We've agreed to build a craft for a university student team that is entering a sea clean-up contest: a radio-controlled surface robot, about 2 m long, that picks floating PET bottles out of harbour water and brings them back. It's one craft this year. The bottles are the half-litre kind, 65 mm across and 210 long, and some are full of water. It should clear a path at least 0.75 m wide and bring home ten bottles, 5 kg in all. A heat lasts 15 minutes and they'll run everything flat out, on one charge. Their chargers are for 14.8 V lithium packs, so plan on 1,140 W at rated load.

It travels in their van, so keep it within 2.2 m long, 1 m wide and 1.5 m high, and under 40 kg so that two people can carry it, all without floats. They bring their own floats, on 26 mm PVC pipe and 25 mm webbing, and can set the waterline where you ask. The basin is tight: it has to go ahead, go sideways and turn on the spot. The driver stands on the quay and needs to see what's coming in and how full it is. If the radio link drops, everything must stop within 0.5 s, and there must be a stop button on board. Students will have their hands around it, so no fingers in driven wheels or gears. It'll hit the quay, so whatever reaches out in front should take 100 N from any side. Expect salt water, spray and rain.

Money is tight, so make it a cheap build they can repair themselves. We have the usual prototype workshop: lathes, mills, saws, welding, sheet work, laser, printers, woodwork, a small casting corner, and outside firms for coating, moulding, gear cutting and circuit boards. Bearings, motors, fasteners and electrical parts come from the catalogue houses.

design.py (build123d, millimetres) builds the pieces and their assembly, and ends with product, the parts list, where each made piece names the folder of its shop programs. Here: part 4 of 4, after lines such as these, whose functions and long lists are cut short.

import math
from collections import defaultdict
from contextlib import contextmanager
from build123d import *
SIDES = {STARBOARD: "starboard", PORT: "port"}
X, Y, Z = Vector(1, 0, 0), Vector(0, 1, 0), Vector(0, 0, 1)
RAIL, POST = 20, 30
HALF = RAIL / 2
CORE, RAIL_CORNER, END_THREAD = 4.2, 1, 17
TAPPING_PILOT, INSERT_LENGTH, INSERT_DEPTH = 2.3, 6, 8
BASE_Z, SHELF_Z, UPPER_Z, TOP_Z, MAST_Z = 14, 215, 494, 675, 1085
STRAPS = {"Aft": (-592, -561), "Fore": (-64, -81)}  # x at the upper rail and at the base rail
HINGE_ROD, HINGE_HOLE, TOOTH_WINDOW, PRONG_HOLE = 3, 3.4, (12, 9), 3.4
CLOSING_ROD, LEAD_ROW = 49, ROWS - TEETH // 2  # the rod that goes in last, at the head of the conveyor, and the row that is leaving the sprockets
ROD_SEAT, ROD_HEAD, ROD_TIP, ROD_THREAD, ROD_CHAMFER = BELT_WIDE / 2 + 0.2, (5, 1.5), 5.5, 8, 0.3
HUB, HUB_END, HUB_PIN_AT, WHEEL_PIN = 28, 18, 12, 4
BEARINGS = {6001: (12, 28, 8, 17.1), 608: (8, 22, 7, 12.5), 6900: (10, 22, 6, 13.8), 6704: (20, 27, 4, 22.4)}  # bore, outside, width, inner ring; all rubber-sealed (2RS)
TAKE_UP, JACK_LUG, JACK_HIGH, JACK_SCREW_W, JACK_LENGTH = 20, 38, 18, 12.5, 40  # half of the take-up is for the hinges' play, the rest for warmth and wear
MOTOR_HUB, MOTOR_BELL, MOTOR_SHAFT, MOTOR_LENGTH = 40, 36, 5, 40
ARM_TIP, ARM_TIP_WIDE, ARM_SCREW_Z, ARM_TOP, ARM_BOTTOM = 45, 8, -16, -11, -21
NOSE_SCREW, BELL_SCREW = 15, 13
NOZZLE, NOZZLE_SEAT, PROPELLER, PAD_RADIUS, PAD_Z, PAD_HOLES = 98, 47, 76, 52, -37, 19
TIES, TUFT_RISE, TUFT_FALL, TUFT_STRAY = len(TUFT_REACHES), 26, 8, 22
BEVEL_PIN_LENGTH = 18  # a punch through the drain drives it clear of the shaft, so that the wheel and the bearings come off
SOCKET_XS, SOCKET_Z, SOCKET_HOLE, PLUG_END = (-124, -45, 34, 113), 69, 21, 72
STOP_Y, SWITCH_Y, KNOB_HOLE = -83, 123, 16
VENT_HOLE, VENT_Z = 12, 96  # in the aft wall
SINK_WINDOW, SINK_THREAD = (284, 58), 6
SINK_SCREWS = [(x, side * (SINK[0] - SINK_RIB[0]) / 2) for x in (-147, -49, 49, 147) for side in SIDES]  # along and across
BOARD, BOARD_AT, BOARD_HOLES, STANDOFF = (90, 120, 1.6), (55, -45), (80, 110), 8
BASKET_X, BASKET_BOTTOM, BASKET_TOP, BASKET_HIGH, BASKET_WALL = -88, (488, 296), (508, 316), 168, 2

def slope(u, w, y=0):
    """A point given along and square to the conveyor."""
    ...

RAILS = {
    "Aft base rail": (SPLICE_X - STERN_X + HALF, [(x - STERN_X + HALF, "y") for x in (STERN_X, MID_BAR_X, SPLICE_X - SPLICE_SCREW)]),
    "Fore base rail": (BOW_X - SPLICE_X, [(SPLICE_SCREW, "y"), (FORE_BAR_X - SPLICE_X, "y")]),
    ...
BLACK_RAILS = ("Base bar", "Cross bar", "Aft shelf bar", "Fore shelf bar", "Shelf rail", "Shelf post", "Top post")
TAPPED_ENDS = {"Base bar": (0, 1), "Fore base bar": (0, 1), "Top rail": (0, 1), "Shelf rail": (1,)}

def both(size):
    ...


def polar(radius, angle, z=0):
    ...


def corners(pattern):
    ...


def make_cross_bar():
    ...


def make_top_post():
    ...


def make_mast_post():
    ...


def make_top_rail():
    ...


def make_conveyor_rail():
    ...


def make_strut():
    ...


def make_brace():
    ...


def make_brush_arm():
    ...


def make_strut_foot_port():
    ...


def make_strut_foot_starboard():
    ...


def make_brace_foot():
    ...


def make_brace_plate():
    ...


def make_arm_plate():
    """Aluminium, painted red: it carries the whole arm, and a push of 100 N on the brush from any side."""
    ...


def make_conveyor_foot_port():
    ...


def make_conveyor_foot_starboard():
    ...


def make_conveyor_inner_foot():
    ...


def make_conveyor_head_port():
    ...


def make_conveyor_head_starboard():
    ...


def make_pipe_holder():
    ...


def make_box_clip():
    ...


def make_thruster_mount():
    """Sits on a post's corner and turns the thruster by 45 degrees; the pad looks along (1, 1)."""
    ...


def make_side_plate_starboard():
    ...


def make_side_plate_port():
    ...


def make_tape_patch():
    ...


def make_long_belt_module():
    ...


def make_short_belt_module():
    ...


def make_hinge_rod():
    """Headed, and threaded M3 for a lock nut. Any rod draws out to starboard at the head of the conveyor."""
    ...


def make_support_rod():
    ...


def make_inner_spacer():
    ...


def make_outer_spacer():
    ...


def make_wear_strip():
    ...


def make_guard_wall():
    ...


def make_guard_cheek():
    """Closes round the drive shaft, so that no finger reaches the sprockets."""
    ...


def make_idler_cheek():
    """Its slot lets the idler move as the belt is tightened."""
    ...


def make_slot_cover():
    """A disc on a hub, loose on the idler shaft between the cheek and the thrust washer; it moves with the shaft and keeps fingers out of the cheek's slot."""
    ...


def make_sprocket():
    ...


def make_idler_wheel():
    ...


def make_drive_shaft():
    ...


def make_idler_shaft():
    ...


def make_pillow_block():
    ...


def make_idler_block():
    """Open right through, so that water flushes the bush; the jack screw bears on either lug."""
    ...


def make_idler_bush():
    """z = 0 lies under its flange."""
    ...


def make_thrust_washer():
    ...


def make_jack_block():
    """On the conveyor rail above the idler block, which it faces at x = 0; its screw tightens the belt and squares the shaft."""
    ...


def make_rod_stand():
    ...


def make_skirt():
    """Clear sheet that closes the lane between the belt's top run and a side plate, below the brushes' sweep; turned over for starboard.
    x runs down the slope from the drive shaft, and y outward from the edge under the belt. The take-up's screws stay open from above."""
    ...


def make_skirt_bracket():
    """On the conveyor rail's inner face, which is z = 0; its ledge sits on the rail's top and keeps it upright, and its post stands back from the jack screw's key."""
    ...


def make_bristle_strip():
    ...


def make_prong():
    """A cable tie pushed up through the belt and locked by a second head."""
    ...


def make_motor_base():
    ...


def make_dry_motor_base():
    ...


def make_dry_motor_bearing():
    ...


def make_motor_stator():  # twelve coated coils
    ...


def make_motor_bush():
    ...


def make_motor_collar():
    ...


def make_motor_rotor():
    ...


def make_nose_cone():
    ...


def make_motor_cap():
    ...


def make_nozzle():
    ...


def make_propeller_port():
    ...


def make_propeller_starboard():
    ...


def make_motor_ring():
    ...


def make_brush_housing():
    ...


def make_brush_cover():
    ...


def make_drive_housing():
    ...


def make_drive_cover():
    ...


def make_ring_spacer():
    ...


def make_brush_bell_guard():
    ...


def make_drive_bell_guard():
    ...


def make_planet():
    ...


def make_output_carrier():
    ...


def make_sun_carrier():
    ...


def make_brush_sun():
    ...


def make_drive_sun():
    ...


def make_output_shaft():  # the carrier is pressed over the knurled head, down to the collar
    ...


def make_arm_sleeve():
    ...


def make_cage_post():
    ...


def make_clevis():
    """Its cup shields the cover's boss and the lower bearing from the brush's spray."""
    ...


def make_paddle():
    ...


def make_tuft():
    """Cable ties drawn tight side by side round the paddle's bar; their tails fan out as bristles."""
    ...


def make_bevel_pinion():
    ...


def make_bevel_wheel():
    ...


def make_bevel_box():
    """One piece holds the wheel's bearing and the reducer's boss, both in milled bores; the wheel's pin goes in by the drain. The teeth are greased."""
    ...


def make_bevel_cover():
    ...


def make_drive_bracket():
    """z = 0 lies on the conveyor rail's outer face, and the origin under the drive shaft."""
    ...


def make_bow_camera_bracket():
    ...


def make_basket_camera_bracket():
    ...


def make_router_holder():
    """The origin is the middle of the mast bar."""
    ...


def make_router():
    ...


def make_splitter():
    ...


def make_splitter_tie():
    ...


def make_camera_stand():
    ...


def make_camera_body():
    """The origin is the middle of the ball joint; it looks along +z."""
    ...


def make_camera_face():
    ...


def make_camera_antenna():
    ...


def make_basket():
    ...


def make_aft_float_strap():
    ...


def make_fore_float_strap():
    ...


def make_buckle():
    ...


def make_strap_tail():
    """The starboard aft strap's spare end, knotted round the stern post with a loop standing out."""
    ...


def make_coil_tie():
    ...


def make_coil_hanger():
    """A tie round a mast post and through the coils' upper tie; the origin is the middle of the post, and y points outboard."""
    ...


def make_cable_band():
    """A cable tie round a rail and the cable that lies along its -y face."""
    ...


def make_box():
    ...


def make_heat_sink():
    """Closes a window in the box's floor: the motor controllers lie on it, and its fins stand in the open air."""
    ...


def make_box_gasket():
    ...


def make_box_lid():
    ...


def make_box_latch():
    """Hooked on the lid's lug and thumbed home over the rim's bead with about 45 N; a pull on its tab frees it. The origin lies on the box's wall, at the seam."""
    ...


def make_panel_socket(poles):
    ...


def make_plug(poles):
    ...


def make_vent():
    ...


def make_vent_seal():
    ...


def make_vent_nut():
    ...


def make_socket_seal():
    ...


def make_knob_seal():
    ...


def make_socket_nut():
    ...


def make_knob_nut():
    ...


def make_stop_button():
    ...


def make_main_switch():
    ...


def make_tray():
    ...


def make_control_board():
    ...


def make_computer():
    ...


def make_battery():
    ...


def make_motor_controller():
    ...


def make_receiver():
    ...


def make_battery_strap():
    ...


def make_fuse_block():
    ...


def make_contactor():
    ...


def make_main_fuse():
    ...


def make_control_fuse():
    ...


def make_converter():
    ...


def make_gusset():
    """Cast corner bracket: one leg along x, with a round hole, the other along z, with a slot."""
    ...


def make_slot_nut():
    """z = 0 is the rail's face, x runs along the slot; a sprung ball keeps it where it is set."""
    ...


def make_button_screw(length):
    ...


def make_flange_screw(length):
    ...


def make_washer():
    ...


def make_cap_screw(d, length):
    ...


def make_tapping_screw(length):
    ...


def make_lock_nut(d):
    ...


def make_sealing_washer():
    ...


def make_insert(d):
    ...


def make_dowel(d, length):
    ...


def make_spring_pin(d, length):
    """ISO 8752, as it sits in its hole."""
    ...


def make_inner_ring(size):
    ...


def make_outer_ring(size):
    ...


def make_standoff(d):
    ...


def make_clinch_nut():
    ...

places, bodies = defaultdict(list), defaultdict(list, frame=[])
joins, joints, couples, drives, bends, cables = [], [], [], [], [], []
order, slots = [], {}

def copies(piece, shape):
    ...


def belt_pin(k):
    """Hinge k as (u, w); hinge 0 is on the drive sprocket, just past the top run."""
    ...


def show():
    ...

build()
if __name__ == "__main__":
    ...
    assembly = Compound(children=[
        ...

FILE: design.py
        *copies("Pipe holder", make_pipe_holder()),  # Pipe holder
        *copies("Box clip", make_box_clip()),  # Box clip
        *copies("Top post", make_top_post()),  # Top post
        *copies("Mast post", make_mast_post()),  # Mast post
        *copies("Cross bar", make_cross_bar()),  # Cross bar
        *copies("Box", make_box()),  # Box
        *copies("Heat sink", make_heat_sink()),  # Heat sink
        *copies("Sealing washer", make_sealing_washer()),  # Sealing washer
        *copies("Tray", make_tray()),  # Tray
        *copies("Control board", make_control_board()),  # Control board
        *copies("Computer", make_computer()),  # Computer
        *copies("Fuse block", make_fuse_block()),  # Fuse block
        *copies("Contactor", make_contactor()),  # Contactor
        *copies("Main fuse", make_main_fuse()),  # Main fuse
        *copies("Control fuse", make_control_fuse()),  # Control fuse
        *copies("Converter", make_converter()),  # Converter
        *copies("Motor controller", make_motor_controller()),  # Motor controller
        *copies("Receiver", make_receiver()),  # Receiver
        *copies("Battery", make_battery()),  # Battery
        *copies("Battery strap", make_battery_strap()),  # Battery strap
        *copies("Socket seal", make_socket_seal()),  # Socket seal
        *copies("Panel socket 2-pole", make_panel_socket(2)),  # Panel socket 2-pole
        *copies("Panel socket 3-pole", make_panel_socket(3)),  # Panel socket 3-pole
        *copies("Panel socket 5-pole", make_panel_socket(5)),  # Panel socket 5-pole
        *copies("Socket nut", make_socket_nut()),  # Socket nut
        *copies("Plug 2-pole", make_plug(2)),  # Plug 2-pole
        *copies("Plug 3-pole", make_plug(3)),  # Plug 3-pole
        *copies("Plug 5-pole", make_plug(5)),  # Plug 5-pole
        *copies("Knob seal", make_knob_seal()),  # Knob seal
        *copies("Stop button", make_stop_button()),  # Stop button
        *copies("Knob nut", make_knob_nut()),  # Knob nut
        *copies("Main switch", make_main_switch()),  # Main switch
        *copies("Vent seal", make_vent_seal()),  # Vent seal
        *copies("Vent", make_vent()),  # Vent
        *copies("Vent nut", make_vent_nut()),  # Vent nut
        *copies("Box gasket", make_box_gasket()),  # Box gasket
        *copies("Top rail", make_top_rail()),  # Top rail
        *copies("Box lid", make_box_lid()),  # Box lid
        *copies("Box latch", make_box_latch()),  # Box latch
        *copies("Conveyor rail", make_conveyor_rail()),  # Conveyor rail
        *copies("Conveyor head starboard", make_conveyor_head_starboard()),  # Conveyor head starboard
        *copies("Conveyor inner foot", make_conveyor_inner_foot()),  # Conveyor inner foot
        *copies("Conveyor head port", make_conveyor_head_port()),  # Conveyor head port
        *copies("Drive shaft", make_drive_shaft()),  # Drive shaft
        *copies("Sprocket", make_sprocket()),  # Sprocket
        *copies("Idler shaft", make_idler_shaft()),  # Idler shaft
        *copies("Idler wheel", make_idler_wheel()),  # Idler wheel
        *copies("Support rod", make_support_rod()),  # Support rod
        *copies("Inner spacer", make_inner_spacer()),  # Inner spacer
        *copies("Wear strip", make_wear_strip()),  # Wear strip
        *copies("Outer spacer", make_outer_spacer()),  # Outer spacer
        *copies("Guard wall", make_guard_wall()),  # Guard wall
        *copies("Guard cheek", make_guard_cheek()),  # Guard cheek
        *copies("Idler cheek", make_idler_cheek()),  # Idler cheek
        *copies("Slot cover", make_slot_cover()),  # Slot cover
        *copies("Long belt module", make_long_belt_module()),  # Long belt module
        *copies("Short belt module", make_short_belt_module()),  # Short belt module
        *copies("Hinge rod", make_hinge_rod()),  # Hinge rod
        *copies("Bristle strip", make_bristle_strip()),  # Bristle strip
        *copies("Prong", make_prong()),  # Prong
        *copies("Pillow block", make_pillow_block()),  # Pillow block
        *copies("Thrust washer", make_thrust_washer()),  # Thrust washer
        *copies("Idler block", make_idler_block()),  # Idler block
        *copies("Idler bush", make_idler_bush()),  # Idler bush
        *copies("Jack block", make_jack_block()),  # Jack block
        *copies("Rod stand", make_rod_stand()),  # Rod stand
        *copies("Skirt bracket", make_skirt_bracket()),  # Skirt bracket
        *copies("Skirt", make_skirt()),  # Skirt
        *copies("Side plate starboard", make_side_plate_starboard()),  # Side plate starboard
        *copies("Tape patch", make_tape_patch()),  # Tape patch
        *copies("Conveyor foot starboard", make_conveyor_foot_starboard()),  # Conveyor foot starboard
        *copies("Strut", make_strut()),  # Strut
        *copies("Strut foot starboard", make_strut_foot_starboard()),  # Strut foot starboard
        *copies("Brace", make_brace()),  # Brace
        *copies("Brace foot", make_brace_foot()),  # Brace foot
        *copies("Brace plate", make_brace_plate()),  # Brace plate
        *copies("Brush arm", make_brush_arm()),  # Brush arm
        *copies("Arm plate", make_arm_plate()),  # Arm plate
        *copies("Side plate port", make_side_plate_port()),  # Side plate port
        *copies("Conveyor foot port", make_conveyor_foot_port()),  # Conveyor foot port
        *copies("Strut foot port", make_strut_foot_port()),  # Strut foot port
        *copies("Drive bracket", make_drive_bracket()),  # Drive bracket
        *copies("Bevel wheel", make_bevel_wheel()),  # Bevel wheel
        *copies("Bevel box", make_bevel_box()),  # Bevel box
        *copies("Bevel cover", make_bevel_cover()),  # Bevel cover
        *copies("Drive cover", make_drive_cover()),  # Drive cover
        *copies("Drive housing", make_drive_housing()),  # Drive housing
        *copies("Ring spacer", make_ring_spacer()),  # Ring spacer
        *copies("Output carrier", make_output_carrier()),  # Output carrier
        *copies("Output shaft", make_output_shaft()),  # Output shaft
        *copies("Planet", make_planet()),  # Planet
        *copies("Sun carrier", make_sun_carrier()),  # Sun carrier
        *copies("Bevel pinion", make_bevel_pinion()),  # Bevel pinion
        *copies("Motor base", make_motor_base()),  # Motor base
        *copies("Motor stator", make_motor_stator()),  # Motor stator
        *copies("Motor bush", make_motor_bush()),  # Motor bush
        *copies("Motor rotor", make_motor_rotor()),  # Motor rotor
        *copies("Motor collar", make_motor_collar()),  # Motor collar
        *copies("Dry motor base", make_dry_motor_base()),  # Dry motor base
        *copies("Dry motor stator", make_motor_stator()),  # Dry motor stator
        *copies("Dry motor bearing", make_dry_motor_bearing()),  # Dry motor bearing
        *copies("Dry motor rotor", make_motor_rotor()),  # Dry motor rotor
        *copies("Dry motor collar", make_motor_collar()),  # Dry motor collar
        *copies("Drive sun", make_drive_sun()),  # Drive sun
        *copies("Motor ring", make_motor_ring()),  # Motor ring
        *copies("Motor cap", make_motor_cap()),  # Motor cap
        *copies("Nose cone", make_nose_cone()),  # Nose cone
        *copies("Brush cover", make_brush_cover()),  # Brush cover
        *copies("Brush housing", make_brush_housing()),  # Brush housing
        *copies("Cage post", make_cage_post()),  # Cage post
        *copies("Brush bell guard", make_brush_bell_guard()),  # Brush bell guard
        *copies("Drive bell guard", make_drive_bell_guard()),  # Drive bell guard
        *copies("Brush sun", make_brush_sun()),  # Brush sun
        *copies("Arm sleeve", make_arm_sleeve()),  # Arm sleeve
        *copies("Clevis", make_clevis()),  # Clevis
        *copies("Paddle", make_paddle()),  # Paddle
        *copies("Tuft", make_tuft()),  # Tuft
        *copies("Propeller starboard", make_propeller_starboard()),  # Propeller starboard
        *copies("Nozzle", make_nozzle()),  # Nozzle
        *copies("Thruster mount", make_thruster_mount()),  # Thruster mount
        *copies("Propeller port", make_propeller_port()),  # Propeller port
        *copies("Router holder", make_router_holder()),  # Router holder
        *copies("Router", make_router()),  # Router
        *copies("Splitter", make_splitter()),  # Splitter
        *copies("Splitter tie", make_splitter_tie()),  # Splitter tie
        *copies("Bow camera bracket", make_bow_camera_bracket()),  # Bow camera bracket
        *copies("Camera antenna", make_camera_antenna()),  # Camera antenna
        *copies("Camera stand", make_camera_stand()),  # Camera stand
        *copies("Camera body", make_camera_body()),  # Camera body
        *copies("Camera face", make_camera_face()),  # Camera face
        *copies("Basket camera bracket", make_basket_camera_bracket()),  # Basket camera bracket
        *copies("Basket", make_basket()),  # Basket
        *copies("Buckle", make_buckle()),  # Buckle
        *copies("Aft float strap", make_aft_float_strap()),  # Aft float strap
        *copies("Fore float strap", make_fore_float_strap()),  # Fore float strap
        *copies("Cable band", make_cable_band()),  # Cable band
        *copies("Coil tie", make_coil_tie()),  # Coil tie
        *copies("Coil hanger", make_coil_hanger()),  # Coil hanger
        *copies("Strap tail", make_strap_tail()),  # Strap tail
        *copies("Bearing 608 inner ring", make_inner_ring(608)),  # Bearing 608 inner ring
        *copies("Bearing 608 outer ring", make_outer_ring(608)),  # Bearing 608 outer ring
        *copies("Bearing 6001 inner ring", make_inner_ring(6001)),  # Bearing 6001 inner ring
        *copies("Bearing 6001 outer ring", make_outer_ring(6001)),  # Bearing 6001 outer ring
        *copies("Bearing 6704 inner ring", make_inner_ring(6704)),  # Bearing 6704 inner ring
        *copies("Bearing 6704 outer ring", make_outer_ring(6704)),  # Bearing 6704 outer ring
        *copies("Bearing 6900 inner ring", make_inner_ring(6900)),  # Bearing 6900 inner ring
        *copies("Bearing 6900 outer ring", make_outer_ring(6900)),  # Bearing 6900 outer ring
        *copies("Black gusset", make_gusset()),  # Black gusset
        *copies("Button screw M5x10", make_button_screw(10)),  # Button screw M5x10
        *copies("Button screw M5x14", make_button_screw(14)),  # Button screw M5x14
        *copies("Button screw M5x25", make_button_screw(25)),  # Button screw M5x25
        *copies("Button screw M5x35", make_button_screw(35)),  # Button screw M5x35
        *copies("Cap screw M2.5x6", make_cap_screw(2.5, 6)),  # Cap screw M2.5x6
        *copies("Cap screw M3x8", make_cap_screw(3, 8)),  # Cap screw M3x8
        *copies("Cap screw M3x10", make_cap_screw(3, 10)),  # Cap screw M3x10
        *copies("Cap screw M3x16", make_cap_screw(3, 16)),  # Cap screw M3x16
        *copies("Cap screw M3x45", make_cap_screw(3, 45)),  # Cap screw M3x45
        *copies("Cap screw M4x25", make_cap_screw(4, 25)),  # Cap screw M4x25
        *copies("Cap screw M4x70", make_cap_screw(4, 70)),  # Cap screw M4x70
        *copies("Cap screw M4x80", make_cap_screw(4, 80)),  # Cap screw M4x80
        *copies("Clinch nut", make_clinch_nut()),  # Clinch nut
        *copies("Dowel 4x12", make_dowel(4, 12)),  # Dowel 4x12
        *copies("Flange screw M5x8", make_flange_screw(8)),  # Flange screw M5x8
        *copies("Flange screw M5x10", make_flange_screw(10)),  # Flange screw M5x10
        *copies("Flange screw M5x12", make_flange_screw(12)),  # Flange screw M5x12
        *copies("Flange screw M5x16", make_flange_screw(16)),  # Flange screw M5x16
        *copies("Flange screw M5x35", make_flange_screw(35)),  # Flange screw M5x35
        *copies("Gusset", make_gusset()),  # Gusset
        *copies("Insert M3", make_insert(3)),  # Insert M3
        *copies("Insert M4", make_insert(4)),  # Insert M4
        *copies("Jack screw", make_cap_screw(4, JACK_LENGTH)),  # Jack screw
        *copies("Lock nut M3", make_lock_nut(3)),  # Lock nut M3
        *copies("Lock nut M4", make_lock_nut(4)),  # Lock nut M4
        *copies("Lock nut M5", make_lock_nut(5)),  # Lock nut M5
        *copies("Slot nut", make_slot_nut()),  # Slot nut
        *copies("Spring pin 3x16", make_spring_pin(3, 16)),  # Spring pin 3x16
        *copies("Spring pin 3x30", make_spring_pin(3, 30)),  # Spring pin 3x30
        *copies("Spring pin 4x18", make_spring_pin(WHEEL_PIN, BEVEL_PIN_LENGTH)),  # Spring pin 4x18
        *copies("Spring pin 4x24", make_spring_pin(4, 24)),  # Spring pin 4x24
        *copies("Standoff M2.5", make_standoff(2.5)),  # Standoff M2.5
        *copies("Standoff M3", make_standoff(3)),  # Standoff M3
        *copies("Tapping screw 2.9x9.5", make_tapping_screw(9.5)),  # Tapping screw 2.9x9.5
        *copies("Tapping screw 2.9x13", make_tapping_screw(13)),  # Tapping screw 2.9x13
        *copies("Washer M5", make_washer()),  # Washer M5
    ])

    RED, BELT_RED, BLACK, SILVER, BLACK_RAIL = "#e63a22 plastic", "#f04a28 plastic", "#1c1d20 plastic", "anodised aluminium", "#17181a paint"
    MOTOR, CAMERA_UNIT, BOX_UNIT = "flooded brushless thruster motor 16 V 350 W, 0.5 N m", "outdoor Wi-Fi camera 12 V 5 W, IP66", "polycarbonate enclosure 400 x 450 x 156, IP65"
    DRY_MOTOR = "weatherproof brushless motor 16 V 350 W, 0.5 N m, for running in air, with sealed ball bearings and a winding thermistor"
    AMPS = {2: 30, 3: 30, 5: 15}

    def made(material, finish, *names, **words):
        return {name: {"folder": name.lower().replace(" ", "_"), "material": material, "finish": finish, **words} for name in names}

    def bought(name, finish, material, grams, **words):
        return {"bought": name, "finish": finish, "material": material, "grams": grams, **words}

    def thread(d, pitch, start, way, length, male=False):
        return {"male": male, "d": d, "pitch": pitch, "from": list(start), "to": list(Vector(start) + way * length)}

    def stainless(name):
        return {"bought": name, "finish": "stainless steel", "material": "stainless steel 316"}

    base_threads = [thread(3, 0.5, polar(ARM_TIP, a, ARM_SCREW_Z), polar(-1, a), 6.5) for a in range(0, 360, 90)] + [thread(3, 0.5, Y * y, -Z, 8) for y in both(2 * NOSE_SCREW)]
    bell_threads = [thread(3, 0.5, (x, 0, -MOTOR_LENGTH), Z, 5.6) for x in both(2 * BELL_SCREW)]
    rails = {name: {**words, "finish": BLACK_RAIL if name in BLACK_RAILS else SILVER,
                    "threads": [thread(5, 0.8, Z * RAILS[name][0] * end, -Z if end else Z, END_THREAD) for end in TAPPED_ENDS.get(name, ())]}
             for name, words in made("aluminium 6063-T6", SILVER, *RAILS).items()}
    pieces = {
        **rails,
        **made("PETG", RED, "Splice", "Strap keeper", "Tow eye", "Post foot", "Cable clip", "Post saddle", "Pipe holder", "Box clip", "Thruster mount", "Brace foot", "Brace plate",
               "Conveyor inner foot", *[f"{name} {side}" for name in ("Strut foot", "Conveyor foot", "Conveyor head") for side in SIDES.values()],
               "Pillow block", "Idler block", "Jack block", "Rod stand", "Skirt bracket", "Drive bracket", "Drive housing", "Drive cover", "Brush housing", "Brush cover", "Motor ring", "Ring spacer",
               "Cage post", "Brush bell guard", "Drive bell guard", "Arm sleeve", "Clevis", "Brush sun", "Drive sun", "Router holder", "Bow camera bracket", "Basket camera bracket"),
        **made("PETG", BELT_RED, "Long belt module", "Short belt module"),
        **made("PETG", "#2b2e33 plastic", "Sprocket", "Idler wheel", "Guard wall", "Guard cheek", "Idler cheek", "Slot cover", "Paddle", "Basket stop"),
        **made("PETG", "#3a3f48 plastic", "Bevel box", "Bevel cover"),
        **made("PA12", "white plastic", "Planet", "Sun carrier"),
        **made("aluminium 5052-H32", SILVER, "Output carrier"),
        **made("aluminium 6061-T6", "#e63a22 paint", "Arm plate"),
        **made("ABS", "#e5202f plastic", "Side plate starboard", "Side plate port"),
        **made("ABS", BLACK, "Grille"),
        **made("PET", "clear", "Skirt"),
        **made("acetal (POM)", "white plastic", "Wear strip"),
        **made("stainless steel 316", "stainless steel", "Support rod", "Inner spacer", "Outer spacer", "Drive shaft", "Idler shaft", "Output shaft"),
        **made("stainless steel 316", "stainless steel", "Hinge rod", threads=[thread(HINGE_ROD, 0.5, Z * (ROD_SEAT + ROD_TIP), -Z, ROD_THREAD, True)]),
        **made("aluminium 6063-T6", SILVER, "Heat sink", threads=[thread(3, 0.5, (across, 0, along), -Y, SINK_THREAD) for along, across in SINK_SCREWS]),
        **made("aluminium 5052-H32", "aluminium", "Tray"),
        **made("FR4", "green plastic", "Control board"),
        "Motor base": bought(MOTOR, BLACK, "PC", 32, threads=base_threads),
        "Motor stator": bought(MOTOR, "copper", "copper", 62),
        "Motor bush": bought(MOTOR, "#d8d2b0 plastic", "acetal (POM)", 0.3),
        "Motor rotor": bought(MOTOR, BLACK, "stainless steel 430", 78, threads=bell_threads),
        "Motor collar": bought(MOTOR, "stainless steel", "stainless steel 316", 2.4),
        "Dry motor base": bought(DRY_MOTOR, BLACK_RAIL, "aluminium 6061-T6", 66, threads=base_threads),
        "Dry motor stator": bought(DRY_MOTOR, "copper", "copper", 62),
        "Dry motor bearing": bought(DRY_MOTOR, "stainless steel", "stainless steel 420", 0.5),
        "Dry motor rotor": bought(DRY_MOTOR, BLACK, "stainless steel 430", 78, threads=bell_threads),
        "Dry motor collar": bought(DRY_MOTOR, "stainless steel", "stainless steel 316", 2.4),
        "Motor cap": bought("motor end cap 40", BLACK, "PC", 8),
        "Nose cone": bought("thruster nose cone 40", BLACK, "PC", 12),
        "Nozzle": bought("thruster nozzle 98 with tail cone", BLACK, "PC", 105, threads=[thread(3, 0.5, (PAD_RADIUS, y, PAD_Z + z), -X, 6.5) for y, z in corners((PAD_HOLES, PAD_HOLES))]),
        "Propeller starboard": bought("thruster propeller 76, left hand", "#1583d8 plastic", "PC", 14),
        "Propeller port": bought("thruster propeller 76, right hand", "#1583d8 plastic", "PC", 14),
        "Bevel pinion": bought("bevel gear m1.5, 15 teeth, induction-hardened", "blackened steel", "steel C45", 22),
        "Bevel wheel": bought("bevel gear m1.5, 30 teeth, induction-hardened", "blackened steel", "steel C45", 66),
        "Idler bush": bought("flanged polymer plain bush 12 x 14 x 12, for use under water", "#2b2e33 plastic", "acetal (POM)", 0.9),
        "Thrust washer": bought("thrust washer 12 x 24 x 1.5", "stainless steel", "stainless steel 316", 4),
        "Bristle strip": bought("strip brush 240 x 100, PP bristles 0.4", "#ffaa0a plastic", "PP", 85, flexible=True),  # only its bristles bend, not its back
        "Prong": bought("cable tie 2.5 x 100 with locking head", "white plastic", "PA6", 0.4, flexible=True),
        "Tuft": bought(f"cable ties 3.6 x 200, a set of {TIES}", "white plastic", "PA6", 10, flexible=True),
        "Tape patch": bought("glass-fibre tape 54 x 54", "#efb9bd plastic", "PET", 0.5, flexible=True),

        "Cable band": bought("hook-and-loop cable tie 8 x 120", BLACK, "fabric", 1, flexible=True),
        "Coil tie": bought("hook-and-loop cable tie 10 x 150", BLACK, "fabric", 1, flexible=True),
        "Coil hanger": bought("hook-and-loop cable tie 10 x 200", BLACK, "fabric", 1.3, flexible=True),
        "Splitter tie": bought("cable tie 3.6 x 150", "white plastic", "PA6", 0.7, flexible=True),
        "Strap tail": bought("webbing 25 x 900", "#ff8a0a plastic", "webbing", 22, flexible=True),
        **{name + " float strap": bought(f"lashing strap 25 x 1200, {name.lower()}", "#ff8a0a plastic", "webbing", 38, flexible=True) for name in STRAPS},
        "Buckle": bought("cam buckle clip 25", "#2a2a2c paint", "zinc", 42),
        "Basket": bought("storage box 520 x 330 x 170, drained", "clear", "PP", 1110),
        "Router": bought("outdoor Wi-Fi router with four antennas 12 V 12 W, IP65", "#b9bcc4 plastic", "ABS", 430),
        "Splitter": bought("potted DC splitter 12 V 5 A, one in and three out, IP67", BLACK, "PVC", 22),
        "Camera stand": bought(CAMERA_UNIT, "white plastic", "ABS", 60),
        "Camera body": bought(CAMERA_UNIT, "white plastic", "ABS", 190),
        "Camera face": bought(CAMERA_UNIT, "black plastic", "PC", 10),
        "Camera antenna": bought(CAMERA_UNIT, "white plastic", "ABS", 7),
        "Box": bought(BOX_UNIT, "#f1eced plastic", "PC", 1340),
        "Box lid": bought("smoked lid for enclosure 400 x 450", "#6b6068 plastic", "PC", 830),
        "Box gasket": bought("EPDM sponge cord 4 x 3, endless, for enclosure 400 x 450", "black rubber", "foam", 6),
        "Sealing washer": bought("sealing washer M5, EPDM", "black rubber", "rubber EPDM", 0.6),
        "Socket seal": bought("panel gasket 26 x 21 x 1.25", "black rubber", "rubber EPDM", 0.2),
        "Knob seal": bought("panel gasket 20 x 16 x 1.25", "black rubber", "rubber EPDM", 0.2),
        "Vent": bought("breather vent M12 x 1.5 with membrane, IP68", "white plastic", "PA6", 2, threads=[thread(VENT_HOLE, 1.5, (0, 0, 0), -Z, 10, True)]),
        "Vent seal": bought("panel gasket 17 x 12 x 1.25", "black rubber", "rubber EPDM", 0.2),
        "Vent nut": bought("panel nut M12 x 1.5", "white plastic", "PA6", 0.7, threads=[thread(VENT_HOLE, 1.5, (0, 0, 0), Z, 4)]),
        "Box latch": bought("snap latch for enclosure", "white plastic", "PA6", 10),
        **{f"Panel socket {poles}-pole": bought(f"waterproof panel socket SP21, {poles} poles {amps} A", BLACK, "PA6", 18, threads=[thread(SOCKET_HOLE, 1, (0, 0, 0), -Z, 14, True), thread(20, 1, Z * 14, -Z, 10, True)])
           for poles, amps in AMPS.items()},
        **{f"Plug {poles}-pole": bought(f"waterproof cable plug SP21, {poles} poles {amps} A, keyed", BLACK, "PA6", 32, threads=[thread(20, 1, Z * 5, Z, 9)]) for poles, amps in AMPS.items()},
        "Socket nut": bought("panel nut M21 x 1", BLACK, "PA6", 1.5, threads=[thread(SOCKET_HOLE, 1, (0, 0, 0), Z, 4)]),
        "Stop button": bought("latching stop button 16, IP67, 5 A", "#d81616 plastic", "PA6", 25, threads=[thread(KNOB_HOLE, 1, (0, 0, 0), -Z, 12, True)]),
        "Main switch": bought("rotary main switch 16, IP67, 5 A", "#d81616 plastic", "PA6", 25, threads=[thread(KNOB_HOLE, 1, (0, 0, 0), -Z, 12, True)]),
        "Knob nut": bought("panel nut M16 x 1", "brass", "brass C360", 5, threads=[thread(KNOB_HOLE, 1, (0, 0, 0), Z, 4)]),
        "Battery": bought("lithium-ion battery 14.8 V 27 Ah, 150 A, with protection board, thermistor and 8 mm plugs", "#1d4f9c plastic", "PVC", 1900),
        "Battery strap": bought("hook-and-loop strap 20 x 350", BLACK, "webbing", 6, flexible=True),
        "Motor controller": bought("reversible brushless motor controller 7 to 26 V 30 A on an aluminium base, with settable current limit, stall cut-off and motor thermistor input", "#2b6fc4 plastic", "PVC", 30),
        "Receiver": bought("radio receiver 2.4 GHz, 5 V, whose fail-safe stops its pulses", BLACK, "ABS", 15),
        "Computer": bought("Raspberry Pi 4 computer 5 V 8 W", "green plastic", "FR4", 46),
        "Fuse block": bought("blade fuse block, 8 ways, 150 A, with negative bus and fuses", BLACK, "PC", 240),
        "Contactor": bought("contactor 200 A, coil 9 to 18 V 2 W", BLACK, "PA6", 170),
        "Main fuse": bought("MIDI fuse holder with fuse 150 A", BLACK, "PA6", 60),
        "Control fuse": bought("blade fuse holder with fuse 5 A", BLACK, "PA6", 15),
        "Converter": bought("DC-DC converter 10 to 18 V in, 12 V 3 A out", "aluminium", "aluminium 6061-T6", 55),
        "Gusset": bought("corner bracket 28 x 28 x 20", "aluminium", "aluminium A380", 13),
        "Black gusset": bought("corner bracket 28 x 28 x 20, black", BLACK_RAIL, "aluminium A380", 13),
        "Slot nut": bought("slot nut M5 with spring ball, slot 6", "stainless steel", "stainless steel 316", 3, threads=[thread(5, 0.8, Z * -0.6, -Z, 4.7)]),
        **{name: stainless(standard + name.split()[-1]) for name in places for start, standard in (("Button screw", "ISO7380 "), ("Cap screw", "ISO4762 "), ("Tapping screw", "TAPPING "), ("Dowel", "ISO2338 "), ("Lock nut", "ISO10511 "), ("Washer", "ISO7089 ")) if name.startswith(start)},
        **{name: {**stainless("flanged button screw ISO 7380-2 " + name.split()[-1]), "threads": [thread(5, 0.8, (0, 0, 0), -Z, int(name.split("x")[-1]), True)]} for name in places if name.startswith("Flange screw")},
        "Jack screw": {**stainless(f"fully threaded socket cap screw M4x{JACK_LENGTH}"), "threads": [thread(4, 0.7, (0, 0, 0), -Z, JACK_LENGTH, True)]},
        **{name: {**stainless("slotted spring pin ISO 8752 " + name.split()[-1]), "material": "stainless spring steel 301"} for name in places if name.startswith("Spring pin")},
        **{f"Bearing {size} {ring} ring": {**stainless(f"sealed ball bearing {size}-2RS, {inside} x {outside} x {wide}"), "material": "stainless steel 420"}
           for size, (inside, outside, wide, _) in BEARINGS.items() for ring in ("inner", "outer")},
        **{f"Insert M{d}": {"bought": f"INSERT M{d}x{INSERT_LENGTH}"} for d in (3, 4)},
        **{f"Standoff M{d}": {"bought": f"STANDOFF M{d}x{STANDOFF}"} for d in (2.5, 3)},
        "Clinch nut": {"bought": "CLINCH M3"},
    }

    product = {
        "name": "PET bottle collecting robot",
        "yearly": 1,  # a student team's contest craft
        "pieces": pieces,
        "bodies": bodies,
        "joins": joins,  # screws without a lock nut take a thread locker that is safe for plastics
        "joints": joints,
        "loops": [{"between": [f"belt row {LEAD_ROW}", f"belt row {LEAD_ROW + 1}"], "at": list(slope(*belt_pin(LEAD_ROW))), "axis": list(Y)}],
        "couples": couples,
        "drives": drives,
        "bends": bends,
        "tools": [{"on": "Basket-1", "at": list(Vector(BASKET_X, 0, SHELF_Z + RAIL + HALF)), "payload_kg": 5}],
        "carries": [{"on": ["Basket-1"], "newtons": 50}],
        # Supply rails
        #   14.8 V, 77 A at the rated torques and 128 A with every controller at its limit: battery, 150 A main fuse, contactor, fuse block,
        #     seven controllers (25 mm2 to the block, 2.5 mm2 beyond).
        #   14.8 V, 3 A: battery, 5 A control fuse, main switch, control board. It feeds the contactor's coil and both converters, and outlives the main fuse.
        #   5 V, 2 A: converter on the control board, for the microcontroller, the receiver and the computer.
        #   12 V, 3 A: converter on the tray, port socket 4, the mast cable and the splitter, for the router and both cameras.
        # Each motor has a 30 A controller, a pulse lead from the control board and a cable from its socket. None has a brake or an encoder.
        #   Sockets 1 and 2, aft and fore thruster: 25 A limit, 30 A fuse, three poles, 2.5 mm2.
        #   Socket 3, brush, and starboard 4, conveyor: 10 A and 8 A limit, 15 A fuse, five poles, 1.5 mm2 and a pair for the winding's thermistor.
        # The current limits give the peak torques. A controller lets go after 2 s of stall, or at 80 C in the winding.
        # The stop button and a transistor lie in series with the contactor's coil. Two timers hold the transistor on only while the receiver
        #   and the microcontroller both send pulses, so the button, a lost link or a hung program cuts all drives within 0.2 s.
        # The battery's thermistor and a divider on the supply go to the microcontroller's analogue inputs.
        "cables": cables,
        "order": order,
        "show": show(),
        "spec": {
            "grams": 31000,
            "volts": 14.8,
            "watts": 1140,
            "loads": [{"joint": drive["joint"], "newton_metres": drive["peak"]} for drive in drives if "thruster" not in drive["joint"]],
        },
    }
